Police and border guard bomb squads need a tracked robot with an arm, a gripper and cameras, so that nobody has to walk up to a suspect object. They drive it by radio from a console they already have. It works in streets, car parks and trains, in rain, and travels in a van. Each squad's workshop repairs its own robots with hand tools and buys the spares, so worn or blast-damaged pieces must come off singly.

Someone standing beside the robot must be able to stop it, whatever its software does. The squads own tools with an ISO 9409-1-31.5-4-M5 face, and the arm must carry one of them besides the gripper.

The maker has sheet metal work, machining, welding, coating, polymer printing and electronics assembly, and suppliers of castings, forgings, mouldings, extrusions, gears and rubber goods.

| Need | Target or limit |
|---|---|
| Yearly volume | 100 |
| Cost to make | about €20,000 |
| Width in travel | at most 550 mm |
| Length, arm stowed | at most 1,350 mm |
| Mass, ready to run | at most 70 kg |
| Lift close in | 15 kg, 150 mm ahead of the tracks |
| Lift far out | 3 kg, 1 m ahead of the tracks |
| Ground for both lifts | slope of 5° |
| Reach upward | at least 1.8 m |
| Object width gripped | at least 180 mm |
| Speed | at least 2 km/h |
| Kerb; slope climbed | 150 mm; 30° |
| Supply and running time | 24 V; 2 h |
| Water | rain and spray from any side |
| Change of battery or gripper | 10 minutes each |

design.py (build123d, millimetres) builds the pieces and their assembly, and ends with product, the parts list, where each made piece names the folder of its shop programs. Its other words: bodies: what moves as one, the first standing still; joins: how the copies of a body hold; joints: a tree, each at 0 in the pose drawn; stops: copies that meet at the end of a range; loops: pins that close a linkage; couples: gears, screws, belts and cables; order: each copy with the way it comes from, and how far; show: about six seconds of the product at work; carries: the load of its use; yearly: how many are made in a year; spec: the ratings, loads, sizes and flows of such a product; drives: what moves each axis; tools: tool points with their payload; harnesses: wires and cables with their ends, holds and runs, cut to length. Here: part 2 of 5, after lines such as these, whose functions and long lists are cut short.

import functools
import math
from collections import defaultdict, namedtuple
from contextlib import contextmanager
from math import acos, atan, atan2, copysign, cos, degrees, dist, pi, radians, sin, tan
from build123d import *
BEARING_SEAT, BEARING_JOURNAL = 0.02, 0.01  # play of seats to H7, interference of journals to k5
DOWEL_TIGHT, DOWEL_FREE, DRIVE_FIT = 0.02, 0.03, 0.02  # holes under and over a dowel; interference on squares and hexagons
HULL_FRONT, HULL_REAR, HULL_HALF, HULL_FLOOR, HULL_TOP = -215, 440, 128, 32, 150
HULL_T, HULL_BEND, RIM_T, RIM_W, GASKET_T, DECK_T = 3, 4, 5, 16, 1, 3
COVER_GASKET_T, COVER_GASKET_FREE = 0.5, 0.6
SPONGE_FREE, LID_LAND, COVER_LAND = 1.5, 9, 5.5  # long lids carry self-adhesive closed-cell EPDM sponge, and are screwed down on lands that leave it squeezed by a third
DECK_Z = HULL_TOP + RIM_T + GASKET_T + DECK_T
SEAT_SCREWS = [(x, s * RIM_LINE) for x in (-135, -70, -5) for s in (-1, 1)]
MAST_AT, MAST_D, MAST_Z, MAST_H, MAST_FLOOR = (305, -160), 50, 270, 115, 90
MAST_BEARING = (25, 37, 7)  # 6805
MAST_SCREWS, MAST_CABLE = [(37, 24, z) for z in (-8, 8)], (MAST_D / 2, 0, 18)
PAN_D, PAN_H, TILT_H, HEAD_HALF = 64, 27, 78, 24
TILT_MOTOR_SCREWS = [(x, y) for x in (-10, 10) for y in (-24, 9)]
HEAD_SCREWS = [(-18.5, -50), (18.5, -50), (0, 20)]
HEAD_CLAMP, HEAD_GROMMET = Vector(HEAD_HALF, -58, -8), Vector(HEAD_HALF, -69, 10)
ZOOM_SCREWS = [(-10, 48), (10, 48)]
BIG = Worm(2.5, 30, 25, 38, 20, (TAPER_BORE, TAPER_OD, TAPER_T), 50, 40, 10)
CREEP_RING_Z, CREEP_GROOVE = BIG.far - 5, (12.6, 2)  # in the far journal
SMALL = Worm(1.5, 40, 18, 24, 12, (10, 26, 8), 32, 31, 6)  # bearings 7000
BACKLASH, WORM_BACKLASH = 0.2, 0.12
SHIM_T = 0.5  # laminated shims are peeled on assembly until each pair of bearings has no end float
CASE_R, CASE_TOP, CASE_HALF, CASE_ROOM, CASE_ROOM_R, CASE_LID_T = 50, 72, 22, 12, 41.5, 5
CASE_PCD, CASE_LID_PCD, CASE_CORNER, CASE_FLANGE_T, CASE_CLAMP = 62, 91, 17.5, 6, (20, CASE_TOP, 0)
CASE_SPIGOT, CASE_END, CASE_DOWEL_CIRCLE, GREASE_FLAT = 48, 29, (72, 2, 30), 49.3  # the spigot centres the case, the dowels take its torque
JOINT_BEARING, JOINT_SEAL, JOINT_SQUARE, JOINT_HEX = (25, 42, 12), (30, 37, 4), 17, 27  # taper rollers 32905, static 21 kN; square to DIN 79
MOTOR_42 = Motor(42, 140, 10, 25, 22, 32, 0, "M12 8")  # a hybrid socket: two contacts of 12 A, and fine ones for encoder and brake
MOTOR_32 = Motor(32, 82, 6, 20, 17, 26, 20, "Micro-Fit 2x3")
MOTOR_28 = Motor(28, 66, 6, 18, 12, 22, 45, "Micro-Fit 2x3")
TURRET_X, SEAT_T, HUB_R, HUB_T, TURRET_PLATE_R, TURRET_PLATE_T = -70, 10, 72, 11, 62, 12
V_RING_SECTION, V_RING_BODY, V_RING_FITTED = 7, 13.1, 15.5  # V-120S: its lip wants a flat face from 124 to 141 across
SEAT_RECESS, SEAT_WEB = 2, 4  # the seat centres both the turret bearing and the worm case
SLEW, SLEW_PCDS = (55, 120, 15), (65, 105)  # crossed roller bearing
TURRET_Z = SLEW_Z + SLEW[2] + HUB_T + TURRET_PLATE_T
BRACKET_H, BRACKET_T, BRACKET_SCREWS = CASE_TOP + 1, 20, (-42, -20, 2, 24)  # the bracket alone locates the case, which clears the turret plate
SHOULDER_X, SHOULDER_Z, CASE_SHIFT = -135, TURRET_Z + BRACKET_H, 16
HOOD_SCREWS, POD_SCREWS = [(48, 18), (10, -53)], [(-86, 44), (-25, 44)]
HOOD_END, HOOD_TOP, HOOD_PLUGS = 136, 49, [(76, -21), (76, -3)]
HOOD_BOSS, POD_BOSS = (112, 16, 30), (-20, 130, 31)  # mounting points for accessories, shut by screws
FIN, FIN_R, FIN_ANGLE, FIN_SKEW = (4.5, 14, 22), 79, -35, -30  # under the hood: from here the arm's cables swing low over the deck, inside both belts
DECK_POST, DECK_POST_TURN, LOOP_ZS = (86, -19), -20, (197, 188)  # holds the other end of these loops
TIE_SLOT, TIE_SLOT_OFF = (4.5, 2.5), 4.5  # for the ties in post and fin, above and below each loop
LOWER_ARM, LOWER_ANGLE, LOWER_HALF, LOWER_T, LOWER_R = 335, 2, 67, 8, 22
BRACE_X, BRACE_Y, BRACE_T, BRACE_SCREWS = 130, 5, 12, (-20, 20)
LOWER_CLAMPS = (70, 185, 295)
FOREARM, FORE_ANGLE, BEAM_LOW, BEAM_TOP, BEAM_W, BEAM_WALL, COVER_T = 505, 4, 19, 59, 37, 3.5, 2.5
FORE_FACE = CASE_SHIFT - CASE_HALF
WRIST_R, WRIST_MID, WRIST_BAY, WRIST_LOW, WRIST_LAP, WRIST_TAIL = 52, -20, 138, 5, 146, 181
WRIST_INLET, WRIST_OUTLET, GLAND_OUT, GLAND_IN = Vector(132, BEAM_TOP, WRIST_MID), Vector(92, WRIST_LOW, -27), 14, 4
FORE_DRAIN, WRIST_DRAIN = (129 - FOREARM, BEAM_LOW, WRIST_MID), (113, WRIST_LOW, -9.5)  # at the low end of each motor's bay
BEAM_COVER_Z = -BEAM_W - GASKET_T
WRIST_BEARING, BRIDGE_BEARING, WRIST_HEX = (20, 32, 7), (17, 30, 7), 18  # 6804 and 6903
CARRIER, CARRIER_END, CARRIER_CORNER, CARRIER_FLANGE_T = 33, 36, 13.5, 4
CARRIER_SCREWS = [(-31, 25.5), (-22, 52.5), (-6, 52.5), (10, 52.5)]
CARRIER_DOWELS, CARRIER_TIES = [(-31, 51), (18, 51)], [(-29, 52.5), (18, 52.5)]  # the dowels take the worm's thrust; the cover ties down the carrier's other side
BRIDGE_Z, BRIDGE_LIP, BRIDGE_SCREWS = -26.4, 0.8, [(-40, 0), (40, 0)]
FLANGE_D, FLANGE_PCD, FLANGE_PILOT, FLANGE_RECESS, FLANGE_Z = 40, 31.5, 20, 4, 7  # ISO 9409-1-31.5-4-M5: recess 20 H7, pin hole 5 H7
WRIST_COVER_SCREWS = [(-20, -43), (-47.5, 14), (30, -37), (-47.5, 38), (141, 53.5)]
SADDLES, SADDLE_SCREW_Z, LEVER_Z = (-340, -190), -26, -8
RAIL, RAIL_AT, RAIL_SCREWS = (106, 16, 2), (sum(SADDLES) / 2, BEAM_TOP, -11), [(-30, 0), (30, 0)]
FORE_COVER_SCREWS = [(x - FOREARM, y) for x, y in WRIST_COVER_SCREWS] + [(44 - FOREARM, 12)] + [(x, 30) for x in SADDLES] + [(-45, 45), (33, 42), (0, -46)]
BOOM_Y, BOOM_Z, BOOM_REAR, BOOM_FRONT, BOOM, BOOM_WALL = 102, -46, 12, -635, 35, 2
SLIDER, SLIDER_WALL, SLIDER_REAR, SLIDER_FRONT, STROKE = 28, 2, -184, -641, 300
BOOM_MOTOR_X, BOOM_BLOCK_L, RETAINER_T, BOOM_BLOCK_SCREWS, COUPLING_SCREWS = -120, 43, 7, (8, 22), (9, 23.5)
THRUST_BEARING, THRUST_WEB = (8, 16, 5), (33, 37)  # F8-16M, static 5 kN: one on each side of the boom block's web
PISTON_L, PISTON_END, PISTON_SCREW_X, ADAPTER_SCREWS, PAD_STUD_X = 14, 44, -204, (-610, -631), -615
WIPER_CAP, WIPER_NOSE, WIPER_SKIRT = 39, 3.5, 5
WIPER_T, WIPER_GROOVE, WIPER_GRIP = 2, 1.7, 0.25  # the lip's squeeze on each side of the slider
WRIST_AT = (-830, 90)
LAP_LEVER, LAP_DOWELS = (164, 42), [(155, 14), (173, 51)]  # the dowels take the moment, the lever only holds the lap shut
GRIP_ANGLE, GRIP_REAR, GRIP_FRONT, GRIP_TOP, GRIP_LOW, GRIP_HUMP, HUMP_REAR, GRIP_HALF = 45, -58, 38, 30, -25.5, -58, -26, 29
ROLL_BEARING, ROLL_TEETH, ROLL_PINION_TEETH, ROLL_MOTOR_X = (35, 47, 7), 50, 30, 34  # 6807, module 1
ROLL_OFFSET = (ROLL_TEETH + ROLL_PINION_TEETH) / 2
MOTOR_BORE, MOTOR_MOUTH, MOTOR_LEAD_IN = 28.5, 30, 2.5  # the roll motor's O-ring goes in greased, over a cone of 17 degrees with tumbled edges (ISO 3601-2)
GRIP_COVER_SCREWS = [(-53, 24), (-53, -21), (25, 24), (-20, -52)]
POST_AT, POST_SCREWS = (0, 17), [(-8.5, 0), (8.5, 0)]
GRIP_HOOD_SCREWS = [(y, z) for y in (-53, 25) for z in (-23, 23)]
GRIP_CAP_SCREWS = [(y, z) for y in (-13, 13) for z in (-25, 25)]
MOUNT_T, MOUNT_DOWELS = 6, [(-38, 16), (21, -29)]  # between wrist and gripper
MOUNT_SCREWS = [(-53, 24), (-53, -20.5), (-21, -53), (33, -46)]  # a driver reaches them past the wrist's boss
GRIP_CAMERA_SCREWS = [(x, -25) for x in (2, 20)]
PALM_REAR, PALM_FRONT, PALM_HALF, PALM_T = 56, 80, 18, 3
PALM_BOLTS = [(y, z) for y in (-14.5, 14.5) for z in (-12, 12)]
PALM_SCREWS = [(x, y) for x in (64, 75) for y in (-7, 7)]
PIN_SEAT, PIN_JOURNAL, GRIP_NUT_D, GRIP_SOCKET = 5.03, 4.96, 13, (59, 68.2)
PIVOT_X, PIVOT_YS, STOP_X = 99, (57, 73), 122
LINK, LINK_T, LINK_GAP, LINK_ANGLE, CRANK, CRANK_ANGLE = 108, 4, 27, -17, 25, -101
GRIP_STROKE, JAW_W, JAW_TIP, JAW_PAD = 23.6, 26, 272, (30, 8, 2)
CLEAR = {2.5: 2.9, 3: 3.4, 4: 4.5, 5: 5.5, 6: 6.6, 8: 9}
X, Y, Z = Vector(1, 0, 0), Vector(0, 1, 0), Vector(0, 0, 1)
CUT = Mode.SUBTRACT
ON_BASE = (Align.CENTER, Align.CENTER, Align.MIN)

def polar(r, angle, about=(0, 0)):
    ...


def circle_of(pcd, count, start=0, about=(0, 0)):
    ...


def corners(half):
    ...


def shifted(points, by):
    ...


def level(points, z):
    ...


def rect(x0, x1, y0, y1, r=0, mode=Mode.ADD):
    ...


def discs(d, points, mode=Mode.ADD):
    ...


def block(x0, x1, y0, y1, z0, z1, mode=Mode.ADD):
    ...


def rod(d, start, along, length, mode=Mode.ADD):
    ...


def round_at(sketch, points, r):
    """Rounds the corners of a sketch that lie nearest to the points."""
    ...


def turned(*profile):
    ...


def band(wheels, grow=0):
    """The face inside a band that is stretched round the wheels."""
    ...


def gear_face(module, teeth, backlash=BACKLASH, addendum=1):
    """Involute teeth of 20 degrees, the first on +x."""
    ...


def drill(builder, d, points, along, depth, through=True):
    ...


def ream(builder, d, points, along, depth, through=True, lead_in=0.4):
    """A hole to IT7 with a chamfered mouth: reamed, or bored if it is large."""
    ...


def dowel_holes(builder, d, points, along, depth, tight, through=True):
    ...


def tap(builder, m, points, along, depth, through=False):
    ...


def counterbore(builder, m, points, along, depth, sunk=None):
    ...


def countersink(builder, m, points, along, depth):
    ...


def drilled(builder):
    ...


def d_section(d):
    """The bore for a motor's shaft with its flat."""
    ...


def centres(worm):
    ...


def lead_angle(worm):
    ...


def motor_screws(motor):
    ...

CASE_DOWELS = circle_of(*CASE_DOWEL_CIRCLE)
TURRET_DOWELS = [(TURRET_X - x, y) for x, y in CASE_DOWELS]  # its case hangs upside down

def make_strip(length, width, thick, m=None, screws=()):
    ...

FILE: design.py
def make_mast_tube():
    r, bore, seat = MAST_D / 2, (MAST_BEARING[1] + BEARING_SEAT) / 2, MAST_H - 2 * MAST_BEARING[2]
    with BuildPart() as p:
        turned((20, 0, 0.5), (r, 0, 1), (r, MAST_H, 0.5), (bore, MAST_H, 0.5), (bore, seat), (16.5, seat), (16.5, MAST_FLOOR + 4),
               (6.1, MAST_FLOOR + 4), (6.1, MAST_FLOOR), (20, MAST_FLOOR))
        countersink(p, 3, level(motor_screws(MOTOR_28), MAST_FLOOR + 4), -Z, 4)
        tap(p, 4, [MAST_CABLE], -X, 5.5, True)
        drill(p, 5, [(r, 0, MAST_FLOOR + 8)], -X, 9)  # reaches the set screw
    return drilled(p)


def make_pan_spindle():
    r = (MAST_BEARING[0] + BEARING_JOURNAL) / 2
    with BuildPart() as p:
        turned((0, -20.5), (r, -20.5, 0.5), (r, 0), (r + 2, 0), (r + 2, 1), (PAN_D / 2, 1, 1), (PAN_D / 2, PAN_H, 3), (0, PAN_H))
        ream(p, MOTOR_28.shaft, [(0, 0, -20.5)], Z, 15, False)
        tap(p, 4, [(r, 0, -17)], -X, r - 2, True)
        counterbore(p, 4, [(x, 0, 1) for x in (-19.5, 19.5)], Z, PAN_H - 1, 14)
    return drilled(p)


def head_outline():
    with BuildSketch(mode=Mode.PRIVATE) as outline:
        Circle(HEAD_HALF)
        rect(-HEAD_HALF, HEAD_HALF, -TILT_H, 0)
    return outline.sketch


def head_room():
    with BuildSketch(mode=Mode.PRIVATE) as room:
        rect(-16.5, 16.5, -34, 15.5, 5.5)
        rect(-14, 14, 3 - TILT_H, 0, 5.5)
    return room.sketch


def make_cover_gasket(outline, room, screws, hole=CLEAR[3] + 0.6, thick=COVER_GASKET_FREE):  # under its cover
    with BuildPart() as p:
        with BuildSketch():
            add(outline)
            add(room, mode=CUT)
            discs(hole, screws, CUT)
        extrude(amount=thick / 2, both=True)
    return p.part


def make_tilt_gasket():
    return make_cover_gasket(head_outline(), head_room(), HEAD_SCREWS)


def make_tilt_cap():
    return make_round((0, 0), (18, 0), (18, 8, 2), (0, 8))


def make_tilt_case():
    top = HEAD_HALF - COVER_T - COVER_GASKET_T
    with BuildPart() as p:
        extrude(Pos(0, 0, -HEAD_HALF) * head_outline(), HEAD_HALF + top)
        extrude(Pos(0, 0, -16) * head_room(), 2 * HEAD_HALF, Z, mode=CUT)
        ream(p, 10, [(0, 0, -HEAD_HALF)], Z, 8)
        countersink(p, 3, level(TILT_MOTOR_SCREWS, -HEAD_HALF), Z, 8)
        tap(p, 3, level(HEAD_SCREWS, top), -Z, 7)
        tap(p, 4, [(x, -TILT_H, 0) for x in (-19.5, 19.5)], Y, 10)
        drill(p, 8, [HEAD_GROMMET], -X, 13)
        tap(p, 4, [HEAD_CLAMP], -X, 10, True)
    return drilled(p)


def make_tilt_cover():
    with BuildPart() as p:
        extrude(head_outline(), COVER_T, Z)
        ream(p, 10, [(0, 0, COVER_T)], -Z, COVER_T)
        countersink(p, 3, level(HEAD_SCREWS, COVER_T), -Z, COVER_T)
    return drilled(p)


def make_tilt_cheek():
    with BuildPart() as p:
        with BuildSketch():
            add(band([(0, 0, 16), (0, 44, 22)]))
        extrude(amount=4, both=True)
        ream(p, 6, [(0, 0, 4)], -Z, 8)
        drill(p, CLEAR[4], level(ZOOM_SCREWS, 4), -Z, 8)
        tap(p, 4, [(0, -16, 0)], Y, 14, True)
    return drilled(p)


# ---------------------------------------------------------------- worm drives

CASE_LID_SCREWS = [polar(CASE_LID_PCD / 2, a) for a in (30, 150, 210, 270, 330)]
COLLAR_START = CASE_ROOM + JOINT_BEARING[2]


def worm_radii(w):
    root = w.pitch_d / 2 - 1.25 * w.module
    return root - 0.2, root, w.pitch_d / 2 + w.module


def worm_profile(w):
    """The big worm is screwed in and out past its wheel, so its far journal is a push fit in a cone that stays in the case; an O-ring keeps that from creeping."""
    neck, _, tip = worm_radii(w)
    journal, near, far = (w.bearing[0] + BEARING_JOURNAL) / 2, w.bearing[2] + SHIM_T - w.near, w.far - w.bearing[2]
    end = (w.bearing[0] - BEARING_SEAT) / 2 if w is BIG else journal
    root, low, high = CREEP_GROOVE[0] / 2, CREEP_RING_Z - CREEP_GROOVE[1] / 2, CREEP_RING_Z + CREEP_GROOVE[1] / 2
    groove = [(end, low), (root, low), (root, high), (end, high)] if w is BIG else []
    return ((0, -w.near), (journal, -w.near, 0.4), (journal, near), (neck, near), (neck, -w.length / 2), (tip, -w.length / 2, w.module), (tip, w.length / 2, w.module),
            (neck, w.length / 2), (neck, far), (end, far), *groove, (end, w.far, 0.8), (0, w.far))


def make_worm(w):
    """Single start, right hand; the motor's flatted shaft plugs in from -z, and is free along its axis."""
    lead, (_, root, tip) = pi * w.module, worm_radii(w)
    flank = [(r, lead / 4 + (r - w.pitch_d / 2) * tan(radians(20))) for r in (root, tip + 0.3)]
    gap = Plane.XZ * Face(Wire.make_polygon([*flank, *[(r, -z) for r, z in flank[::-1]]]))
    groove = Solid.sweep(gap, Edge.make_helix(lead, lead, root), is_frenet=True)
    with BuildPart() as p:
        turned(*worm_profile(w))
        extrude(d_section(w.shaft), w.near, both=True, mode=CUT)
        for turn in range(-4, 4):
            add(groove.moved(Pos(0, 0, (turn + 0.25) * lead) * Rot(0, 0, 90)), mode=CUT)
    return p.part


def wheel_teeth(w):
    twist = degrees(w.face * tan(radians(lead_angle(w))) / (w.module * w.teeth / 2))
    face = Pos(0, 0, -w.face / 2) * Rot(0, 0, 90 - twist / 2) * gear_face(w.module, w.teeth, WORM_BACKLASH, 1.4)
    return Solid.extrude_linear_with_rotation(face, (0, 0, -w.face / 2), (0, 0, w.face), twist)


def make_worm_wheel(w):  # the hollow of the throated flanks is left undrawn
    with BuildPart() as p:
        add(wheel_teeth(w))
        Torus(centres(w), w.pitch_d / 2 - w.module, mode=CUT)
        with BuildSketch():
            RegularPolygon((JOINT_HEX if w is BIG else WRIST_HEX) / 2, 6, major_radius=False)
            if w is SMALL:
                discs(12, circle_of(36, 6, 30))
        extrude(amount=w.face, both=True, mode=CUT)
    return p.part


def make_ring(bore, outside, length):
    with BuildPart() as p:
        turned((bore / 2, 0), (outside / 2, 0), (outside / 2, length, 0.3), (bore / 2, length, 0.3))
    return p.part


def make_wheel_spacer():
    return make_ring(JOINT_BEARING[0] + 0.1, 30, CASE_ROOM - BIG.face / 2)


def make_worm_case():
    y = centres(BIG)
    with BuildPart() as p:
        with BuildSketch():
            Circle(CASE_R)
            rect(-CASE_R, CASE_R, 0, CASE_TOP)
            rect(-CASE_R, CASE_R, -CASE_TOP, -GREASE_FLAT, mode=CUT)
        extrude(amount=CASE_HALF, both=True)
        fillet(p.edges().filter_by(Axis.Z).sort_by_distance((CASE_R, CASE_TOP, 0))[0], 12)
        rod(CASE_SPIGOT - 0.05, (0, 0, 0), -Z, CASE_END)
        ream(p, 2 * CASE_ROOM_R, [(0, 0, CASE_HALF)], -Z, CASE_HALF + CASE_ROOM, False)
        ream(p, JOINT_BEARING[1] + BEARING_SEAT, [(0, 0, -CASE_ROOM)], -Z, JOINT_BEARING[2], False)
        ream(p, JOINT_SEAL[1], [(0, 0, -CASE_END)], Z, CASE_END - COLLAR_START)
        dowel_holes(p, 8, level(CASE_DOWELS, -CASE_HALF), Z, 7.6, True, False)
        tap(p, 8, [(0, -GREASE_FLAT, 0)], Y, GREASE_FLAT - CASE_ROOM_R + 0.5, True)
        ream(p, BIG.bearing[1] + BEARING_SEAT, [(-CASE_R, y, 0)], X, BIG.near + BIG.far, False)
        drill(p, 29, [(-CASE_R, y, 0)], X, BIG.near + BIG.far + 1.5, False)
        tap(p, 4, level(CASE_LID_SCREWS, CASE_HALF), -Z, 9)
        tap(p, 6, level(circle_of(CASE_PCD, 6), -CASE_HALF), Z, CASE_HALF - CASE_ROOM, True)
        tap(p, 4, [(-CASE_R, y + a, b) for a, b in corners(CASE_CORNER)], X, 12)
        tap(p, 4, [CASE_CLAMP], -Y, 5, True)
    return drilled(p)


def make_worm_lid():
    top, bore, seat, seal = CASE_HALF + CASE_LID_T, (JOINT_BEARING[1] + BEARING_SEAT) / 2, COLLAR_START + SHIM_T, JOINT_SEAL[1] / 2
    with BuildPart() as p:
        turned((bore, CASE_ROOM, 0.5), (CASE_ROOM_R - 0.02, CASE_ROOM, 1), (CASE_ROOM_R - 0.02, CASE_HALF), (CASE_R, CASE_HALF), (CASE_R, top, 0.5),
               (CASE_SPIGOT / 2 + 4, top), (CASE_SPIGOT / 2 + 2, CASE_END), (seal, CASE_END, 0.5), (seal, seat), (bore, seat))
        drill(p, CLEAR[4], level(CASE_LID_SCREWS, top), -Z, CASE_LID_T)
    return drilled(p)


def make_motor_flange(motor=MOTOR_42, side=2 * CASE_HALF, thick=CASE_FLANGE_T, corner=CASE_CORNER, m=4):
    with BuildPart() as p:
        with BuildSketch():
            RectangleRounded(side, side, 2)
        extrude(amount=thick)
        drill(p, motor.boss + 0.5, [(0, 0, thick)], -Z, thick)
        countersink(p, 3, level(motor_screws(motor), thick), -Z, thick)
        drill(p, CLEAR[m], level(corners(corner), thick), -Z, thick)
    return drilled(p)


def make_wrist_motor_flange():
    return make_motor_flange(MOTOR_32, CARRIER - 0.4, CARRIER_FLANGE_T, CARRIER_CORNER, 3)


ARM_SHAFT = (-LOWER_HALF - LOWER_T - CASE_SHIFT + 0.5, LOWER_HALF + LOWER_T - CASE_SHIFT - 0.5)
TURRET_SHAFT = (-56, COLLAR_START + 0.5)


def joint_shaft_profile(low, high):
    r = (JOINT_BEARING[0] + BEARING_JOURNAL) / 2
    return (0, low), (r, low, 1), (r, -CASE_ROOM), (15, -CASE_ROOM), (15, BIG.face / 2 - 0.2, 0.8), (r, BIG.face / 2 - 0.2), (r, high, 1), (0, high)


def square_end(z, length):
    with BuildSketch(Plane.XY.offset(z), mode=Mode.PRIVATE) as flats:
        Circle(JOINT_BEARING[0])
        Rectangle(JOINT_SQUARE + DRIVE_FIT, JOINT_SQUARE + DRIVE_FIT, mode=CUT)
    extrude(flats.sketch, length, mode=CUT)


def hexagon_seat(flats, z, length):
    with BuildSketch(Plane.XY.offset(z), mode=Mode.PRIVATE) as cut:
        Circle(flats)
        RegularPolygon((flats + DRIVE_FIT) / 2, 6, major_radius=False, mode=CUT)
    extrude(cut.sketch, length, mode=CUT)


def keyseat(floor, z, length, width):
    with BuildSketch(Plane((floor, 0, z), x_dir=Z, z_dir=X), mode=Mode.PRIVATE) as seat:
        SlotOverall(length, width)
    extrude(seat.sketch, width, mode=CUT)


def make_arm_shaft():
    low, high = ARM_SHAFT
    with BuildPart() as p:
        turned(*joint_shaft_profile(low, high))
        square_end(low, LOWER_T)
        square_end(high, -LOWER_T)
        hexagon_seat(JOINT_HEX, -BIG.face / 2, BIG.face)
        tap(p, 6, [(0, 0, low)], Z, 13)
        tap(p, 6, [(0, 0, high)], -Z, 13)
    return drilled(p)


def make_turret_shaft():
    with BuildPart() as p:
        turned(*joint_shaft_profile(*TURRET_SHAFT))
        square_end(TURRET_SHAFT[0], 22)
        hexagon_seat(JOINT_HEX, -BIG.face / 2, BIG.face)
    return p.part


# ---------------------------------------------------------------- turret and lower arm

BRACKET_FEET = [(SHOULDER_X - TURRET_X + x, BRACKET_T / 2 - FORE_FACE) for x in BRACKET_SCREWS]
HOOD_CLAMP = (0, -LOWER_HALF - LOWER_T, -2)


def make_turret_seat():
    with BuildPart() as p:
        with BuildSketch():
            rect(TURRET_X - 78, TURRET_X + 78, -HULL_HALF, HULL_HALF, 6)
        extrude(amount=SEAT_T)
        drill(p, SLEW[1] + 0.05, [(TURRET_X, 0, SEAT_T)], -Z, SEAT_RECESS, False)
        drill(p, 90, [(TURRET_X, 0, SEAT_T - SEAT_RECESS)], -Z, SEAT_T - SEAT_RECESS - SEAT_WEB, False)
        ream(p, CASE_SPIGOT, [(TURRET_X, 0, SEAT_WEB)], -Z, SEAT_WEB, lead_in=0)
        dowel_holes(p, 8, level(TURRET_DOWELS, SEAT_WEB), -Z, SEAT_WEB, False)
        drill(p, CLEAR[6], level(circle_of(CASE_PCD, 6, about=(TURRET_X, 0)), SEAT_WEB), -Z, SEAT_WEB)
        countersink(p, 5, level(SEAT_SCREWS, SEAT_T), -Z, SEAT_T)
        tap(p, 5, level(circle_of(SLEW_PCDS[1], 8, about=(TURRET_X, 0)), SEAT_T - SEAT_RECESS), -Z, SEAT_T - SEAT_RECESS, True)
    return drilled(p)


def make_turret_hub():  # spigot, square and the V-ring's face
    face = SEAT_RECESS + V_RING_FITTED - SLEW[2]
    with BuildPart() as p:
        turned((JOINT_SQUARE / 2, -13, 3.8), (SLEW[0] / 2 - 0.02, -13, 1), (SLEW[0] / 2 - 0.02, 0), (38, 0), (38, face), (HUB_R, face, 0.5), (HUB_R, HUB_T, 2), (20, HUB_T),
               (20, HUB_T + 4, 1), (JOINT_SQUARE / 2, HUB_T + 4))
        drill(p, CLEAR[5], level(circle_of(SLEW_PCDS[0], 8), HUB_T), -Z, HUB_T)
        Box(JOINT_SQUARE, JOINT_SQUARE, 4 * HUB_T, mode=CUT)
    return drilled(p)


def make_turret_plate():
    with BuildPart() as p:
        with BuildSketch():
            add(band([(0, 0, TURRET_PLATE_R), (-105, 48, 12), (-105, -32, 12)]))
        extrude(amount=-TURRET_PLATE_T)
        ream(p, 40.05, [(0, 0, 0)], -Z, TURRET_PLATE_T)
        counterbore(p, 5, level(circle_of(SLEW_PCDS[0], 8), 0), -Z, TURRET_PLATE_T)
        counterbore(p, 6, level(BRACKET_FEET, -TURRET_PLATE_T), Z, TURRET_PLATE_T)
        tap(p, 5, level(HOOD_SCREWS + POD_SCREWS, 0), -Z, TURRET_PLATE_T, True)
    return drilled(p)


def make_shoulder_bracket():  # behind the shoulder case
    with BuildPart() as p:
        with BuildSketch() as outline:
            Circle(CASE_R)
            rect(-CASE_R, 32, -BRACKET_H, 0)
            round_at(outline, [(32, -38)], 12)
        extrude(amount=-BRACKET_T)
        ream(p, CASE_SPIGOT, [(0, 0, 0)], -Z, CASE_END - CASE_HALF + 0.5, False)
        dowel_holes(p, 8, level(CASE_DOWELS, 0), -Z, 9, False, False)
        drill(p, 33, [(0, 0, 0)], -Z, BRACKET_T)
        counterbore(p, 6, level(circle_of(CASE_PCD, 6), -BRACKET_T), Z, BRACKET_T, 9)
        tap(p, 6, [(x, -BRACKET_H, -BRACKET_T / 2) for x in BRACKET_SCREWS], Y, 17)
    return drilled(p)


FIN_PLANE = Plane((*polar(FIN_R, FIN_ANGLE), 0), (*polar(1, FIN_ANGLE + FIN_SKEW), 0))


def make_motor_hood():
    with BuildPart() as p:
        with BuildSketch(Plane.YZ.offset(-14)) as outside:
            rect(-42, 10, 0, HOOD_TOP)
            fillet(outside.vertices().group_by(Axis.Y)[-1], 5)
        extrude(amount=HOOD_END + 14)
        block(-14, HOOD_END - 3, -39, 7, 0, HOOD_TOP - 3, CUT)
        block(HOOD_END - 28, HOOD_END - 4, -43, -38, 0, 34, CUT)  # slot for the motor's socket
        block(HOOD_END - 10, HOOD_END, -43, 11, 0, 12, CUT)  # clears the belts as the turret swings
        for point in level(HOOD_PLUGS, HOOD_TOP):
            rod(10, point, -Z, 3, CUT)
        block(40, 56, 9, 26, 0, 4)
        block(-12, 19, HOOD_CLAMP[1], -41, 0, 4)
        block(-8, 8, HOOD_CLAMP[1], HOOD_CLAMP[1] + 8, 1 - TURRET_PLATE_T, 14)  # takes the cable clamp
        with BuildSketch(FIN_PLANE.offset(-FIN[2])):
            RectangleRounded(*FIN[:2], 2)
        extrude(amount=FIN[2] + 10)
        with BuildSketch(Plane(FIN_PLANE.origin, FIN_PLANE.y_dir, FIN_PLANE.x_dir)):
            with Locations(*[(0, z + TIE_SLOT_OFF - TURRET_Z) for z in LOOP_ZS]):
                Rectangle(*TIE_SLOT)
        extrude(amount=FIN[0], both=True, mode=CUT)
        rod(12, HOOD_BOSS, -Y, 9)
        with BuildSketch():
            discs(CLEAR[5], HOOD_SCREWS)
        extrude(amount=4, mode=CUT)
        rod(5, HOOD_CLAMP, Y, 8, CUT)
        rod(5, HOOD_BOSS, -Y, 9, CUT)
    return p.part


POD_TOP, DRIVE_CAMERA_AT = 43, (-55, 104)


def make_camera_pod():
    with BuildPart() as p:
        with BuildSketch(Plane.YZ.offset(-95)) as outside:
            Polygon((30, 0), (58, 0), (105, 22), (130, 22), (130, POD_TOP), (30, POD_TOP), align=None)
            fillet(outside.vertices(), 2)
        extrude(amount=88)
        with BuildSketch(Plane.YZ.offset(-92)):
            Polygon((33, 4), (58, 4), (82, 16), (82, 0), (127, 0), (127, POD_TOP - 4), (33, POD_TOP - 4), align=None)
        extrude(amount=82, mode=CUT)
        rod(11, POD_BOSS, -Y, 9)
        rod(5, POD_BOSS, -Y, 9, CUT)
        for x, y in POD_SCREWS:
            rod(CLEAR[5], (x, y, 0), Z, 4, CUT)
            rod(11, (x, y, 4), Z, POD_TOP, CUT)
        for x in (-15, 15):
            rod(CLEAR[4], (DRIVE_CAMERA_AT[0] + x, DRIVE_CAMERA_AT[1], POD_TOP), -Z, 4, CUT)
    return p.part


def make_lower_arm_plate():
    top = LOWER_T / 2
    with BuildPart() as p:
        with BuildSketch():
            add(band([(0, 0, LOWER_R - 1), (LOWER_ARM, 0, LOWER_R + 1)]))
        extrude(amount=top, both=True)
        drill(p, JOINT_SQUARE, [(x, 0, top) for x in (0, LOWER_ARM)], -Z, LOWER_T)
        drill(p, CLEAR[6], [(BRACE_X + x, BRACE_Y, top) for x in BRACE_SCREWS], -Z, LOWER_T)
        tap(p, 4, [(x, 0, top) for x in LOWER_CLAMPS], -Z, LOWER_T, True)
        with Locations((0, 0), (LOWER_ARM, 0)):
            Box(JOINT_SQUARE, JOINT_SQUARE, LOWER_T, mode=CUT)
    return drilled(p)


def make_arm_brace():
    with BuildPart() as p:
        with BuildSketch():
            Rectangle(90, 2 * LOWER_HALF)
            Circle(13, mode=CUT)
            for s in (-1, 1):
                add(band([(s * 34, 0, 9), (s * 70, -s * 45, 9), (s * 70, s * 45, 9)]), mode=CUT)
                discs(22, [(0, s * 38)], CUT)
        extrude(amount=BRACE_T / 2, both=True)
        for s in (-1, 1):
            tap(p, 6, [(x, s * LOWER_HALF, 0) for x in BRACE_SCREWS], -s * Y, 14)
    return drilled(p)


def make_short_collar():
    return make_ring(JOINT_BEARING[0] + 0.1, 30, LOWER_HALF - CASE_SHIFT - COLLAR_START)


def make_long_collar():
    r, length = JOINT_BEARING[0] / 2 + 0.05, LOWER_HALF + CASE_SHIFT - COLLAR_START
    with BuildPart() as p:
        turned((r, 0, 0.3), (15, 0, 0.3), (15, length - 19), (24, length - 19, 1), (24, length, 1), (r, length, 0.3))
    return p.part


def make_shaft_cap():
    with BuildPart() as p:
        turned((0, 0), (17, 0), (17, 5, 1.5), (0, 5))
        countersink(p, 6, [(0, 0, 5)], -Z, 5)
    return drilled(p)


# ---------------------------------------------------------------- forearm and wrists

TAIL_COVER_SCREWS = WRIST_COVER_SCREWS + [(50, 14), (140, 12)]
FORE_COVER_HOLES, TAIL_COVER_HOLES = FORE_COVER_SCREWS + shifted(CARRIER_TIES, (-FOREARM, 0)), TAIL_COVER_SCREWS + CARRIER_TIES


def boss_outline(x, r, way):
    """A gear boss under the end of the beam; way points to that end."""
    with BuildSketch(mode=Mode.PRIVATE) as boss:
        discs(2 * r, [(x, 0)])
        rect(x, x + way * r, 0, BEAM_TOP)
        round_at(boss, [(x + way * r, BEAM_TOP)], 20)
    return boss.sketch


def forearm_outline():
    with BuildSketch(mode=Mode.PRIVATE) as outline:
        rect(-FOREARM, 0, BEAM_LOW, BEAM_TOP)
        add([boss_outline(-FOREARM, WRIST_R, -1), boss_outline(0, CASE_R, 1)])
        round_at(outline, [(WRIST_R - FOREARM, BEAM_LOW), (-CASE_R, BEAM_LOW)], 11)
    return outline.sketch

def wrist_outline(end):
    with BuildSketch(mode=Mode.PRIVATE) as outline:
        rect(0, end, WRIST_LOW, BEAM_TOP)
        add(boss_outline(0, WRIST_R, -1))
        round_at(outline, [(WRIST_R, WRIST_LOW)], 11)
    return outline.sketch


def bridge_outline(grow=0):
    return band([(*BRIDGE_SCREWS[0], 7), (0, -1, 19), (*BRIDGE_SCREWS[1], 7), (0, 1, 19)], grow)


def wrist_pockets(x):
    """Rooms for the worm cartridge, the wheel and the bearing bridge, round the axis at x."""
    with BuildSketch(Plane((x, 0, -BEAM_WALL)), mode=Mode.PRIVATE) as bay:
        Circle(WRIST_R - 3)
        rect(-WRIST_R, WRIST_R, -10, WRIST_R, mode=CUT)
        discs(9, WRIST_COVER_SCREWS, CUT)
        Circle(WRIST_BEARING[1] / 2 + 4, mode=CUT)
        fillet(bay.vertices(), 5.5)
        rect(-43, WRIST_BAY, BEAM_LOW + 3, BEAM_TOP - 3, 5.5)
    extrude(bay.sketch, -BEAM_W, mode=CUT)
    rod(66, (x, 0, -9), -Z, BEAM_W, CUT)
    extrude(Pos(x, 0, BRIDGE_Z) * bridge_outline(0.05), BEAM_W, -Z, mode=CUT)


def cover_lands(points):
    for point in level(points, -BEAM_W):
        rod(COVER_LAND, point, -Z, GASKET_T)


def wrist_holes(p, x):
    ream(p, WRIST_BEARING[1] + BEARING_SEAT, [(x, 0, 0)], -Z, WRIST_BEARING[2], False)
    drill(p, 28, [(x, 0, 0)], -Z, 9)
    countersink(p, 3, level(shifted(CARRIER_SCREWS, (x, 0)), 0), -Z, BEAM_WALL)
    tap(p, 4, level(shifted(BRIDGE_SCREWS, (x, 0)), BRIDGE_Z), Z, 11)
    dowel_holes(p, 5, level(shifted(CARRIER_DOWELS, (x, 0)), 0), -Z, BEAM_WALL, True)
    tap(p, 10, [WRIST_INLET + x * X], -Y, 6, True)


def make_forearm():
    with BuildPart() as p:
        extrude(forearm_outline(), BEAM_W, -Z)
        wrist_pockets(-FOREARM)
        with BuildSketch(Plane.XY.offset(-BEAM_WALL)):
            for x0, x1 in ((SADDLES[0] + 20, SADDLES[1] - 20), (SADDLES[1] + 20, -52)):
                rect(x0, x1, BEAM_LOW + 3, BEAM_TOP - 3, 8.5)
        extrude(amount=-BEAM_W, mode=CUT)
        rod(86, (0, 0, -7), -Z, BEAM_W, CUT)
        cover_lands(FORE_COVER_SCREWS)
        wrist_holes(p, -FOREARM)
        ream(p, CASE_SPIGOT, [(0, 0, 0)], -Z, 7)
        dowel_holes(p, 8, level(CASE_DOWELS, 0), -Z, 7, False)
        tap(p, 4, [Vector(RAIL_AT) + x * X for x, _ in RAIL_SCREWS], -Y, 3, True)
        drill(p, CLEAR[6], level(circle_of(CASE_PCD, 6), 0), -Z, 7)
        tap(p, 3, level(FORE_COVER_SCREWS, BEAM_COVER_Z), Z, 7)
        tap(p, 5, [FORE_DRAIN], Y, 3, True)
        tap(p, 6, [(x + dx, BEAM_TOP, SADDLE_SCREW_Z) for x in SADDLES for dx in (-13, 13)] + [(SADDLES[0] - 6, BEAM_TOP, LEVER_Z)], -Y, 14)
        tap(p, 4, [(SADDLES[0] + 6, centres(SMALL) + y, 0) for y in (-15.5, 15.5)], -Z, 10)
    return drilled(p)


def make_forearm_cover():
    with BuildPart() as p:
        with BuildSketch():
            add(forearm_outline())
            Circle(16, mode=CUT)
        extrude(amount=-COVER_T)
        countersink(p, 3, level(FORE_COVER_HOLES, -COVER_T), Z, COVER_T)
    return drilled(p)


def gear_windows(*xs):
    return [Pos(x, 0) * Face(Wire.make_circle(33)) for x in xs]


def make_forearm_gasket():
    return make_cover_gasket(forearm_outline(), gear_windows(0, -FOREARM), FORE_COVER_HOLES, COVER_LAND + 0.1, SPONGE_FREE)


def make_wrist_body():
    with BuildPart() as p:
        extrude(wrist_outline(WRIST_TAIL), BEAM_W, -Z)
        wrist_pockets(0)
        with BuildSketch(Plane.XY.offset(-BEAM_WALL)):
            rect(55, 122, WRIST_LOW + 3, BEAM_TOP - 3, 5.5)  # way for the gripper's cable
        extrude(amount=-BEAM_W, mode=CUT)
        block(WRIST_LAP, WRIST_TAIL, 0, BEAM_TOP, -BEAM_W, WRIST_MID, CUT)
        cover_lands(TAIL_COVER_SCREWS)
        wrist_holes(p, 0)
        tap(p, 10, [WRIST_OUTLET], Y, 3, True)
        tap(p, 5, [WRIST_DRAIN], Y, 3, True)
        drill(p, CLEAR[6], level([LAP_LEVER], 0), -Z, -WRIST_MID)
        dowel_holes(p, 8, level(LAP_DOWELS, WRIST_MID), Z, -WRIST_MID, False)
        tap(p, 3, level(TAIL_COVER_SCREWS, BEAM_COVER_Z), Z, 7)
        tap(p, 4, [(128, WRIST_LOW, WRIST_MID)], Y, 11)
    return drilled(p)


def make_wrist_cover():
    with BuildPart() as p:
        extrude(wrist_outline(WRIST_LAP - 0.2), COVER_T, -Z)
        countersink(p, 3, level(TAIL_COVER_HOLES, -COVER_T), Z, COVER_T)
    return drilled(p)


def make_wrist_gasket():
    return make_cover_gasket(wrist_outline(WRIST_LAP - 0.2), gear_windows(0), TAIL_COVER_HOLES, COVER_LAND + 0.1, SPONGE_FREE)


def make_worm_carrier():  # inside the beam
    y = centres(SMALL)
    with BuildPart() as p:
        with BuildSketch(Plane.XY.offset(-BEAM_WALL)):
            rect(-CARRIER_END, SMALL.near, y - CARRIER / 2, y + CARRIER / 2)
            Circle(33, mode=CUT)
        extrude(amount=BEAM_WALL - BEAM_W)
        cover_lands(CARRIER_TIES)
        ream(p, SMALL.bearing[1] + BEARING_SEAT, [(SMALL.near, y, WRIST_MID)], -X, SMALL.near + SMALL.far, False)
        drill(p, 20, [(SMALL.near, y, WRIST_MID)], -X, SMALL.near + CARRIER_END)
        tap(p, 3, level(CARRIER_SCREWS, -BEAM_WALL), -Z, 7.5)
        dowel_holes(p, 5, level(CARRIER_DOWELS, -BEAM_WALL), -Z, 5.5, False, False)
        tap(p, 3, level(CARRIER_TIES, BEAM_COVER_Z), Z, 7)
        tap(p, 3, [(SMALL.near, y + a, WRIST_MID + b) for a, b in corners(CARRIER_CORNER)], -X, 7)
    return drilled(p)


def make_bearing_bridge():  # inside the beam
    thick = BEAM_W + BRIDGE_Z
    with BuildPart() as p:
        extrude(Pos(0, 0, BRIDGE_Z) * bridge_outline(), thick, -Z)
        ream(p, BRIDGE_BEARING[1] + BEARING_SEAT, [(0, 0, -BEAM_W)], Z, thick - BRIDGE_LIP, False)
        drill(p, 27, [(0, 0, -BEAM_W)], Z, thick)
        counterbore(p, 4, level(BRIDGE_SCREWS, -BEAM_W), Z, thick)
    return drilled(p)


CLIP_Z, WRIST_HEX_Z = BRIDGE_Z - BRIDGE_LIP - BRIDGE_BEARING[2], WRIST_MID + SMALL.face / 2 + 0.2


def wrist_shaft_profile():
    r, end = ((bearing[0] + BEARING_JOURNAL) / 2 for bearing in (WRIST_BEARING, BRIDGE_BEARING))
    groove, step, rim = 8.1, WRIST_HEX_Z - SMALL.face, FLANGE_D / 2 - 0.01  # groove to DIN 471
    return ((0, CLIP_Z - 2.4), (end, CLIP_Z - 2.4, 0.3), (end, CLIP_Z - 1.1), (groove, CLIP_Z - 1.1), (groove, CLIP_Z), (end, CLIP_Z), (end, step), (r, step, 0.5), (r, 0), (12, 0), (12, 1),
            (rim, 1), (rim, FLANGE_Z, 0.5), (0, FLANGE_Z))


def make_wrist_shaft():
    with BuildPart() as p:
        turned(*wrist_shaft_profile())
        hexagon_seat(WRIST_HEX, WRIST_HEX_Z, -SMALL.face)
        drill(p, 10, [(0, 0, CLIP_Z - 2.4)], Z, 34, False)
        ream(p, FLANGE_PILOT + 0.01, [(0, 0, FLANGE_Z)], -Z, FLANGE_RECESS, False)
        ream(p, 5.01, level([polar(FLANGE_PCD / 2, 45)], FLANGE_Z), -Z, FLANGE_Z - 1)
        tap(p, 5, level(circle_of(FLANGE_PCD, 4), FLANGE_Z), -Z, FLANGE_Z - 1, True)
    return drilled(p)


def make_wrist_spacer():  # inside the beam
    return make_ring(WRIST_BEARING[0] + 0.1, 24, -WRIST_MID - SMALL.face / 2 - WRIST_BEARING[2])


def make_wrist_shim():  # inside the beam
    return make_ring(BRIDGE_BEARING[0] + 0.1, 21, WRIST_MID - SMALL.face / 2 - BRIDGE_Z + BRIDGE_LIP)


def make_forearm_rail():
    return make_strip(*RAIL, 4, RAIL_SCREWS)


def make_camera_clamp():
    with BuildPart() as p:
        with BuildSketch():
            rect(-20, 20, 0.5, 18, 1)
            discs(30, [(0, 11)])
            rect(-20, 20, -10, 0.5, mode=CUT)
            add(band([(0, -5, 11), (0, 11, 11)]), mode=CUT)
        extrude(amount=7, both=True)
        for x in (-15.5, 15.5):
            rod(CLEAR[4], (x, 0, 0), Y, 18, CUT)
            rod(8, (x, 18, 0), Y, 10, CUT)
    return p.part


# ---------------------------------------------------------------- boom, drawn along x about its own axis

BOOM_BORE, SLIDER_BORE, BOOM_GROMMET_X, BOOM_DRAIN_X = BOOM - 2 * BOOM_WALL, SLIDER - 2 * SLIDER_WALL, BOOM_REAR - 18, BOOM_REAR - 15
SADDLE_BASE, CAP_SCREW_Z, CAP_TOP = BEAM_TOP - BOOM_Y, BOOM / 2 + 6, BOOM / 2 + 7
LAP, SLIDER_CLAMP = (WRIST_AT[0], WRIST_AT[1] - BOOM_Y), (SLIDER_FRONT - 36, 30, WRIST_MID)


def make_boom_saddle():
    with BuildPart() as p:
        with BuildSketch(Plane.XZ.offset(-SADDLE_BASE)):
            rect(-20, 20, -30, -BOOM_Z, 4)
        extrude(amount=SADDLE_BASE + BOOM / 2 - 3)
        block(-20, 20, -BOOM / 2, 0, -BOOM / 2 - 0.1, BOOM / 2 + 0.1, CUT)
        block(-20, 20, SADDLE_BASE + 8, 0, 29, -BOOM_Z, CUT)
        counterbore(p, 6, [(x, 3 - BOOM / 2, SADDLE_SCREW_Z - BOOM_Z) for x in (-13, 13)], -Y, 3 - BOOM / 2 - SADDLE_BASE, 15)
        drill(p, CLEAR[6], [(-6, SADDLE_BASE, LEVER_Z - BOOM_Z)], Y, 8)
        tap(p, 5, [(0, 3 - BOOM / 2, s * CAP_SCREW_Z) for s in (-1, 1)], -Y, 11)
        tap(p, 4, [(9, SADDLE_BASE + 14, -30)], Z, 11)
    return drilled(p)


def make_boom_cap():
    with BuildPart() as p:
        with BuildSketch(Plane.ZY) as outline:
            rect(-29, 29, 4 - BOOM / 2, CAP_TOP)
            fillet(outline.vertices().group_by(Axis.Y)[-1], 1.5)
            rect(-BOOM / 2 - 0.1, BOOM / 2 + 0.1, -BOOM, BOOM / 2, 3, CUT)
        extrude(amount=7, both=True)
        drill(p, CLEAR[5], [(0, CAP_TOP, s * CAP_SCREW_Z) for s in (-1, 1)], -Y, BOOM + 3)
    return drilled(p)


def make_boom_tube():
    with BuildPart() as p:
        with BuildSketch(Plane.YZ.offset(BOOM_FRONT)):
            RectangleRounded(BOOM, BOOM, 3)
            RectangleRounded(BOOM_BORE, BOOM_BORE, 3 - BOOM_WALL, mode=CUT)
        extrude(amount=BOOM_REAR - BOOM_FRONT)
        for s in (-1, 1):
            drill(p, CLEAR[4], [(BOOM_MOTOR_X - x, 0, s * BOOM / 2) for x in BOOM_BLOCK_SCREWS], -s * Z, BOOM_WALL)
        for way in (Y, -Y, Z, -Z):
            ream(p, 8, [X * PAD_STUD_X + way * BOOM / 2], -way, BOOM_WALL, lead_in=0)
        drill(p, 8, [(BOOM_GROMMET_X, 0, BOOM / 2)], -Z, BOOM_WALL)
        drill(p, 6, [(BOOM_DRAIN_X, -BOOM / 2, 0)], Y, BOOM_WALL)  # drains the low end and lets the telescope breathe
    return drilled(p)


def make_slider_tube():  # inside the boom
    with BuildPart() as p:
        with BuildSketch(Plane.YZ.offset(SLIDER_FRONT)):
            RectangleRounded(SLIDER, SLIDER, 4)
            RectangleRounded(SLIDER_BORE, SLIDER_BORE, 4 - SLIDER_WALL, mode=CUT)
        extrude(amount=SLIDER_REAR - SLIDER_FRONT)
        for s in (-1, 1):
            countersink(p, 3, [(x, 0, s * SLIDER / 2) for x in (PISTON_SCREW_X, *ADAPTER_SCREWS)], -s * Z, SLIDER_WALL)
    return drilled(p)


def make_boom_block():  # inside the boom
    """Along z from the motor's face."""
    side = BOOM_BORE - 0.2
    with BuildPart() as p:
        with BuildSketch():
            RectangleRounded(side, side, 2)
        extrude(amount=BOOM_BLOCK_L)
        drill(p, 8.5, [(0, 0, 0)], Z, BOOM_BLOCK_L)
        for z, way, web in zip((0, BOOM_BLOCK_L), (Z, -Z), THRUST_WEB):
            drill(p, THRUST_BEARING[1] + 0.2, [(0, 0, z)], way, abs(web - z), False)
            drill(p, CLEAR[3], level(motor_screws(MOTOR_28), z), way, BOOM_BLOCK_L / 2 + 0.5)
        for s in (-1, 1):
            tap(p, 4, [(0, s * side / 2, z) for z in BOOM_BLOCK_SCREWS], -s * Y, 9, True)
        drill(p, 4, [(side / 2, 0, z) for z in COUPLING_SCREWS], -X, 9)
    return drilled(p)


def make_bearing_retainer():  # inside the boom
    with BuildPart() as p:
        with BuildSketch():
            RectangleRounded(BOOM_BORE - 0.6, BOOM_BORE - 0.6, 2)
        extrude(amount=RETAINER_T)
        drill(p, 13.5, [(0, 0, RETAINER_T)], -Z, RETAINER_T)
        counterbore(p, 3, level(motor_screws(MOTOR_28), RETAINER_T), -Z, RETAINER_T, 4)
    return drilled(p)


def make_screw_stop():  # ends the stroke and steadies the lead screw's tip
    r = SLIDER_BORE / 2 - 0.5
    with BuildPart() as p:
        turned((0, 0), (r, 0, 1), (r, 6, 1), (0, 6))
        drill(p, CLEAR[4], [(0, 0, 6)], -Z, 6)
    return drilled(p)


def make_screw_coupling():  # inside the boom
    with BuildPart() as p:
        turned((0, 3), (6.6, 3, 0.5), (6.6, 28, 0.3), (0, 28))
        tap(p, 8, [(0, 0, 28)], -Z, 10)
        ream(p, MOTOR_28.shaft, [(0, 0, 28)], -Z, 25, lead_in=0)
        tap(p, 3, [(6.6, 0, z) for z in COUPLING_SCREWS], -X, 4.2, True)
    return drilled(p)


def make_boom_piston():  # inside the boom
    """Along z from its rear face."""
    spigot = SLIDER_BORE - 0.2
    with BuildPart() as p:
        with BuildSketch():
            RectangleRounded(BOOM_BORE - 0.4, BOOM_BORE - 0.4, 2)
        extrude(amount=PISTON_L)
        with BuildSketch():
            RectangleRounded(spigot, spigot, 2)
        extrude(amount=PISTON_END)
        tap(p, 16, [(0, 0, 0)], Z, 22)
        drill(p, 11, [(0, 0, 0)], Z, PISTON_END)
        tap(p, 3, [(BOOM_BORE / 2 - 0.2, 0, PISTON_L / 2)], -X, 8, True)
        for s in (-1, 1):
            tap(p, 3, [(0, s * spigot / 2, PISTON_L + SLIDER_REAR - PISTON_SCREW_X)], -s * Y, 7, True)
    return drilled(p)


def make_boom_pad():  # behind the wiper
    """One of four in the boom's mouth. Its stud is pressed into a hole of the tube, which it shuts."""
    face = SLIDER / 2 + 0.2
    with BuildPart() as p:
        block(2, 38, -13, 13, face, BOOM_BORE / 2)
        rod(8.08, (PAD_STUD_X - BOOM_FRONT, 0, face), Z, BOOM / 2 - face)
    return p.part


def make_boom_wiper():  # in the wiper cap
    with BuildPart() as p:
        with BuildSketch():
            RectangleRounded(BOOM, BOOM, 3)
            RectangleRounded(SLIDER - 2 * WIPER_GRIP, SLIDER - 2 * WIPER_GRIP, 4 - WIPER_GRIP, mode=CUT)
        extrude(amount=WIPER_T / 2, both=True)
    return p.part


def make_wiper_cap():
    """Along z from the tube's end, against which it squeezes the wiper's rim."""
    with BuildPart() as p:
        with BuildSketch(Plane.XY.offset(-WIPER_SKIRT)):
            RectangleRounded(WIPER_CAP, WIPER_CAP, 5)
            RectangleRounded(SLIDER + 2, SLIDER + 2, 5.1, mode=CUT)
        extrude(amount=WIPER_SKIRT + WIPER_NOSE)
        with BuildSketch(Plane.XY.offset(-WIPER_SKIRT)):
            RectangleRounded(BOOM + 0.2, BOOM + 0.2, 3.1)
        extrude(amount=WIPER_SKIRT + WIPER_GROOVE, mode=CUT)
    return p.part


def make_wrist_adapter():
    spigot = SLIDER_BORE - 0.2
    with BuildPart() as p:
        with BuildSketch(Plane.XY.offset(WRIST_MID)) as head:
            rect(LAP[0] + WRIST_LAP + 0.2, SLIDER_FRONT, -16, LAP[1] + BEAM_TOP)
            round_at(head, [(SLIDER_FRONT, 50), (-700, -16)], 5)
        extrude(amount=34)
        block(-700, LAP[0] + WRIST_TAIL, -20, 50, 0, 14, CUT)
        with BuildSketch(Plane.YZ.offset(SLIDER_FRONT)):
            RectangleRounded(spigot, spigot, 2)
        extrude(amount=40)
        drill(p, 12, [(SLIDER_FRONT + 40, 0, 0)], -X, 42, False)
        tap(p, 6, level(shifted([LAP_LEVER], LAP), 0), -Z, -WRIST_MID, True)
        tap(p, 4, [SLIDER_CLAMP], Z, 10)
        dowel_holes(p, 8, level(shifted(LAP_DOWELS, LAP), 0), -Z, -WRIST_MID, True)
        for s in (-1, 1):
            tap(p, 3, [(x, 0, s * spigot / 2) for x in ADAPTER_SCREWS], -s * Z, 7)
    return drilled(p)


# ---------------------------------------------------------------- gripper, drawn along x from the wrist's axis

FLANGE_SCREWS = circle_of(FLANGE_PCD, 4, -GRIP_ANGLE - FORE_ANGLE)
FLANGE_PIN = polar(FLANGE_PCD / 2, 45 - GRIP_ANGLE - FORE_ANGLE)
MOTOR_MOUTH_AT = (HUMP_REAR, -ROLL_OFFSET, 0)
CRANK_PIN = polar(CRANK, LINK_ANGLE + CRANK_ANGLE, (PIVOT_X, PIVOT_YS[0]))
JAW_PINS = [polar(LINK, LINK_ANGLE, (PIVOT_X, y)) for y in PIVOT_YS]


def gripper_outline():
    with BuildSketch(mode=Mode.PRIVATE) as outline:
        rect(GRIP_REAR, GRIP_FRONT, GRIP_LOW, GRIP_TOP)
        rect(HUMP_REAR, GRIP_FRONT, GRIP_HUMP, 0)
        round_at(outline, [(HUMP_REAR, GRIP_LOW)], 10.5)
    return outline.sketch


def gripper_room():
    with BuildSketch(mode=Mode.PRIVATE) as room:
        rect(-48, 20, -22, 26, 8.5)
        rect(-14, 26, -55, 0, 8.5)
    return room.sketch


def make_gripper_gasket():
    return make_cover_gasket(gripper_outline(), gripper_room(), GRIP_COVER_SCREWS)


def make_gripper_mount():  # stays on the wrist's flange, so that the gripper comes off whole
    with BuildPart() as p:
        with BuildSketch():
            add([band([(0, 0, FLANGE_D / 2 + 4), (*c, 5)]) for c in MOUNT_SCREWS])
            for amount in (8.5, -8.5):
                offset(amount=amount)
        extrude(amount=-MOUNT_T)
        rod(FLANGE_PILOT - 0.04, (0, 0, -MOUNT_T), -Z, FLANGE_RECESS - 0.5)
        dowel_holes(p, 5, level([FLANGE_PIN, *MOUNT_DOWELS], -MOUNT_T), Z, MOUNT_T, True)
        drill(p, CLEAR[5], level(MOUNT_SCREWS, -MOUNT_T), Z, MOUNT_T)
        countersink(p, 5, level(FLANGE_SCREWS, 0), -Z, MOUNT_T)
    return drilled(p)


def make_gripper_case():
    _, seat, width = ROLL_BEARING
    with BuildPart() as p:
        extrude(gripper_outline(), GRIP_HALF, both=True)
        extrude(Pos(0, 0, -21) * gripper_room(), 2 * GRIP_HALF, Z, mode=CUT)
        for x, way, wall in ((GRIP_FRONT, -X, 27), (GRIP_REAR, X, 19)):
            ream(p, seat + BEARING_SEAT, [(x, 0, 0)], way, width, False)
            drill(p, seat - 4, [(x, 0, 0)], way, wall, False)
        drill(p, MOTOR_MOUTH, [(GRIP_REAR, -ROLL_OFFSET, 0)], X, HUMP_REAR - GRIP_REAR, False)
        drill(p, MOTOR_BORE, [MOTOR_MOUTH_AT], X, ROLL_MOTOR_X - HUMP_REAR, False)
        with Locations(Plane(MOTOR_MOUTH_AT, z_dir=X)):
            Cone(MOTOR_MOUTH / 2, MOTOR_BORE / 2, MOTOR_LEAD_IN, align=ON_BASE, mode=CUT)
        drill(p, 12.2, [(GRIP_FRONT, -ROLL_OFFSET, 0)], -X, 4)
        countersink(p, 3, [(GRIP_FRONT, y - ROLL_OFFSET, z) for y, z in motor_screws(MOTOR_28)], -X, 4)
        dowel_holes(p, 5, level(MOUNT_DOWELS, -GRIP_HALF), Z, 5, False, False)
        tap(p, 5, level(MOUNT_SCREWS, -GRIP_HALF), Z, 9.5)
        tap(p, 3, level(GRIP_COVER_SCREWS, GRIP_HALF), -Z, 7)
        tap(p, 3, [(GRIP_FRONT, *c) for c in GRIP_HOOD_SCREWS], -X, 7)
        tap(p, 3, [(GRIP_REAR, *c) for c in GRIP_CAP_SCREWS], X, 6)
        tap(p, 3, [(x, GRIP_HUMP, z) for x, z in GRIP_CAMERA_SCREWS], Y, 7)
    return drilled(p)


def make_gripper_cover():
    with BuildPart() as p:
        with BuildSketch():
            add(gripper_outline())
            discs(CLEAR[3], GRIP_COVER_SCREWS + shifted(POST_SCREWS, POST_AT), CUT)
        extrude(amount=2)
    return p.part


def make_cable_post(height=32, slots=()):  # keeps a cable loop off the fingers
    with BuildPart() as p:
        with BuildSketch():
            SlotOverall(26, 12)
            discs(CLEAR[3], POST_SCREWS, CUT)
        extrude(amount=3)
        with BuildSketch():
            RectangleRounded(10, 8, 1.5)
        extrude(amount=height)
        for z in slots:
            with Locations((0, 0, z)):
                Box(TIE_SLOT[0], 8, TIE_SLOT[1], mode=CUT)
    return p.part


def make_deck_post():  # keeps the arm's cables off the belts
    return make_cable_post(LOOP_ZS[0] + TIE_SLOT_OFF - DECK_Z, [z - TIE_SLOT_OFF - DECK_Z for z in LOOP_ZS])


def make_gripper_cap():
    with BuildPart() as p:
        with BuildSketch():
            rect(GRIP_LOW + 1, GRIP_TOP, -GRIP_HALF, GRIP_HALF, 3)
        extrude(amount=-8)
        drill(p, 45, [(0, 0, 0)], -Z, 5, False)
        drill(p, 12.6, [(0, 0, -8)], Z, 3)
        drill(p, CLEAR[3], level(GRIP_CAP_SCREWS, 0), -Z, 8)
        tap(p, 3, level(circle_of(20, 3), -8), Z, 3, True)
    return drilled(p)


def make_gear_hood():
    with BuildPart() as p:
        with BuildSketch():
            rect(GRIP_HUMP, GRIP_TOP, -GRIP_HALF, GRIP_HALF, 3)
        extrude(amount=17.5)
        chamfer(p.edges().group_by(Axis.Z)[-1], 1)
        with BuildSketch():
            add(band([(0, 0, ROLL_TEETH / 2 + 2), (-ROLL_OFFSET, 0, ROLL_PINION_TEETH / 2 + 1.6)]))
        extrude(amount=16, mode=CUT)
        with BuildSketch():
            Circle(23.4)
            discs(CLEAR[3], GRIP_HOOD_SCREWS)
        extrude(amount=20, mode=CUT)
        with BuildSketch(Plane.XY.offset(10)):
            discs(6.2, GRIP_HOOD_SCREWS)
        extrude(amount=10, mode=CUT)
    return p.part


GEAR_Z = (GRIP_FRONT + 2, GRIP_FRONT + 9)


def roll_barrel_profile(gear_r):
    """Only the front bearing's own seat is tight; the rear bearing slides on."""
    r, seat, groove, clip = (ROLL_BEARING[0] - BEARING_SEAT) / 2, (ROLL_BEARING[0] + BEARING_JOURNAL) / 2, 16.5, GRIP_REAR  # groove to DIN 471
    start = GRIP_FRONT - ROLL_BEARING[2]
    return ((14.5, clip - 4.6, 0.5), (r, clip - 4.6, 0.5), (r, clip - 1.6), (groove, clip - 1.6), (groove, clip), (r, clip),
            (r, start - 2), (seat, start), (seat, GRIP_FRONT), (seat + 2, GRIP_FRONT), (seat + 2, GEAR_Z[0]),
            (gear_r, GEAR_Z[0]), (gear_r, GEAR_Z[1]), (23, GEAR_Z[1]), (23, PALM_REAR, 0.5), (6.1, PALM_REAR), (6.1, PALM_REAR - 6), (14.5, PALM_REAR - 6))


def make_roll_barrel():  # inside the gripper case
    with BuildPart() as p:
        turned(*roll_barrel_profile(23.5))
        with BuildSketch(Plane.XY.offset(GEAR_Z[0])):
            add(gear_face(1, ROLL_TEETH))
            Circle(22, mode=CUT)
        extrude(amount=GEAR_Z[1] - GEAR_Z[0])
        tap(p, 4, level(PALM_BOLTS, PALM_REAR), -Z, 10)
        countersink(p, 3, level(circle_of(MOTOR_28.pcd, 4), PALM_REAR), -Z, 6)
        drill(p, 20, [(0, ROLL_BEARING[0] / 2, -30)], -Y, 8)  # reaches the motor's plug
    return drilled(p)


def roll_pinion_profile(gear_r):
    return (0, GEAR_Z[0]), (gear_r, GEAR_Z[0]), (gear_r, GEAR_Z[1]), (8, GEAR_Z[1], 0.7), (8, GEAR_Z[1] + 6.4, 0.3), (0, GEAR_Z[1] + 6.4)


def make_roll_pinion():  # under the gear hood
    with BuildPart() as p:
        turned(*roll_pinion_profile(12))
        with BuildSketch(Plane.XY.offset(GEAR_Z[0])):
            add(gear_face(1, ROLL_PINION_TEETH))
            Circle(10, mode=CUT)
        extrude(amount=GEAR_Z[1] - GEAR_Z[0])
        drill(p, 4.5, [(0, 0, GEAR_Z[1] + 6.4)], -Z, GEAR_Z[1] + 6.4 - GEAR_Z[0])
        tap(p, 4, [(8, 0, GEAR_Z[1] + 3)], -X, 6, True)
        extrude(d_section(MOTOR_28.shaft), PALM_REAR, Z, mode=CUT)
    return drilled(p)


def make_palm_block():
    with BuildPart() as p:
        with BuildSketch(Plane.XY.offset(PALM_REAR)):
            RectangleRounded(44, 2 * PALM_HALF, 2)
        extrude(amount=PALM_FRONT - PALM_REAR)
        drill(p, 16.5, [(0, 0, PALM_REAR)], Z, 19, False)
        drill(p, 8.5, [(0, 0, PALM_FRONT)], -Z, 5)
        counterbore(p, 4, level(PALM_BOLTS, PALM_FRONT), -Z, PALM_FRONT - PALM_REAR, 7)
        for s in (-1, 1):
            tap(p, 4, [(y, s * PALM_HALF, x) for x, y in PALM_SCREWS], -s * Y, 8.2)
    return drilled(p)


def make_grip_screw():  # the motor's flat drives it over the whole depth of its socket; it lies between its thrust washer and bearing
    with BuildPart() as p:
        turned((0, PALM_REAR + 1), (7, PALM_REAR + 1, 0.5), (7, PALM_REAR + 14), (4, PALM_REAR + 14), (4, STOP_X - 5, 0.8), (0, STOP_X - 5))
        drill(p, MOTOR_28.shaft + 0.2, [(0, 0, PALM_REAR + 1)], Z, GRIP_SOCKET[0] - PALM_REAR - 1, False)
        drill(p, 4.5, [(0, 0, PALM_REAR + 1)], Z, GRIP_SOCKET[1] - PALM_REAR + 1, False)  # room for the broach's chips
        extrude(d_section(MOTOR_28.shaft), GRIP_SOCKET[1], Z, mode=CUT)
    return drilled(p)


def make_crosshead():  # between the palm plates
    with BuildPart() as p:
        with BuildSketch():
            RectangleRounded(14, 86, 5)
            with Locations((0, 33.5), (0, -33.5)):
                SlotCenterToCenter(4, 6.1, rotation=90, mode=CUT)
        extrude(amount=JAW_W / 2, both=True)
        drill(p, 18.2, [(7, 0, 0)], -X, 3, False)
        ream(p, GRIP_NUT_D, [(4, 0, 0)], -X, 11, lead_in=0)
    return drilled(p)


def make_grip_nut():  # in the crosshead, its collar takes the grip
    r = GRIP_NUT_D / 2 + 0.025
    with BuildPart() as p:
        turned((0, -7), (r, -7, 0.5), (r, 4), (9, 4), (9, 6.9, 0.3), (0, 6.9))
        tap(p, 8, [(0, 0, -7)], Z, 13.9, True)
    return drilled(p)


def make_palm_plate():
    with BuildPart() as p:
        with BuildSketch() as outline:
            half = [(PALM_REAR + 1, 22), (PALM_FRONT, 22), (PIVOT_X - 10, 48), (PIVOT_X - 10, 81), (PIVOT_X + 9, 81), (PIVOT_X + 9, 20), (STOP_X + 7, 7)]
            Polygon(*[(x, -y) for x, y in half], *half[::-1], align=None)
            fillet(outline.vertices(), 4)
        extrude(amount=PALM_T)
        ream(p, 5.03, level([(PIVOT_X, s * y) for y in PIVOT_YS for s in (-1, 1)] + [(STOP_X, 0)], PALM_T), -Z, PALM_T)
        countersink(p, 4, level(PALM_SCREWS, PALM_T), -Z, PALM_T)
    return drilled(p)


def make_finger_link(crank=False):
    with BuildPart() as p:
        eyes = [(0, 0), (LINK, 0)] + [polar(CRANK, CRANK_ANGLE)] * crank
        with BuildSketch():
            for eye in eyes[1:]:
                add(band([(0, 0, 7 if crank else 5), (*eye, 5)]))
        extrude(amount=LINK_T / 2, both=True)
        ream(p, 5, level(eyes, LINK_T / 2), -Z, LINK_T)
    return drilled(p)


def make_crank_link():
    return make_finger_link(True)


def pin_profile(pivot, stock=0):
    """The links are pressed on its seats; a pivot runs on into the palm plates. stock is left for grinding."""
    seat, shoulder, end = PIN_SEAT / 2 + stock, LINK_GAP / 2, PALM_HALF + PALM_T + 0.5
    if pivot:
        journal = [(seat, end, 0.4 + stock)] if stock else [(seat, shoulder + LINK_T), (PIN_JOURNAL / 2, shoulder + LINK_T), (PIN_JOURNAL / 2, end, 0.4)]
        half = [(4, shoulder), (seat, shoulder), *journal, (0, end)]
    else:
        half = [(2.97, shoulder), (seat, shoulder), (seat, shoulder + LINK_T, 0.3 + stock), (0, shoulder + LINK_T)]
    return *[(c[0], -c[1], *c[2:]) for c in half[::-1]], *half
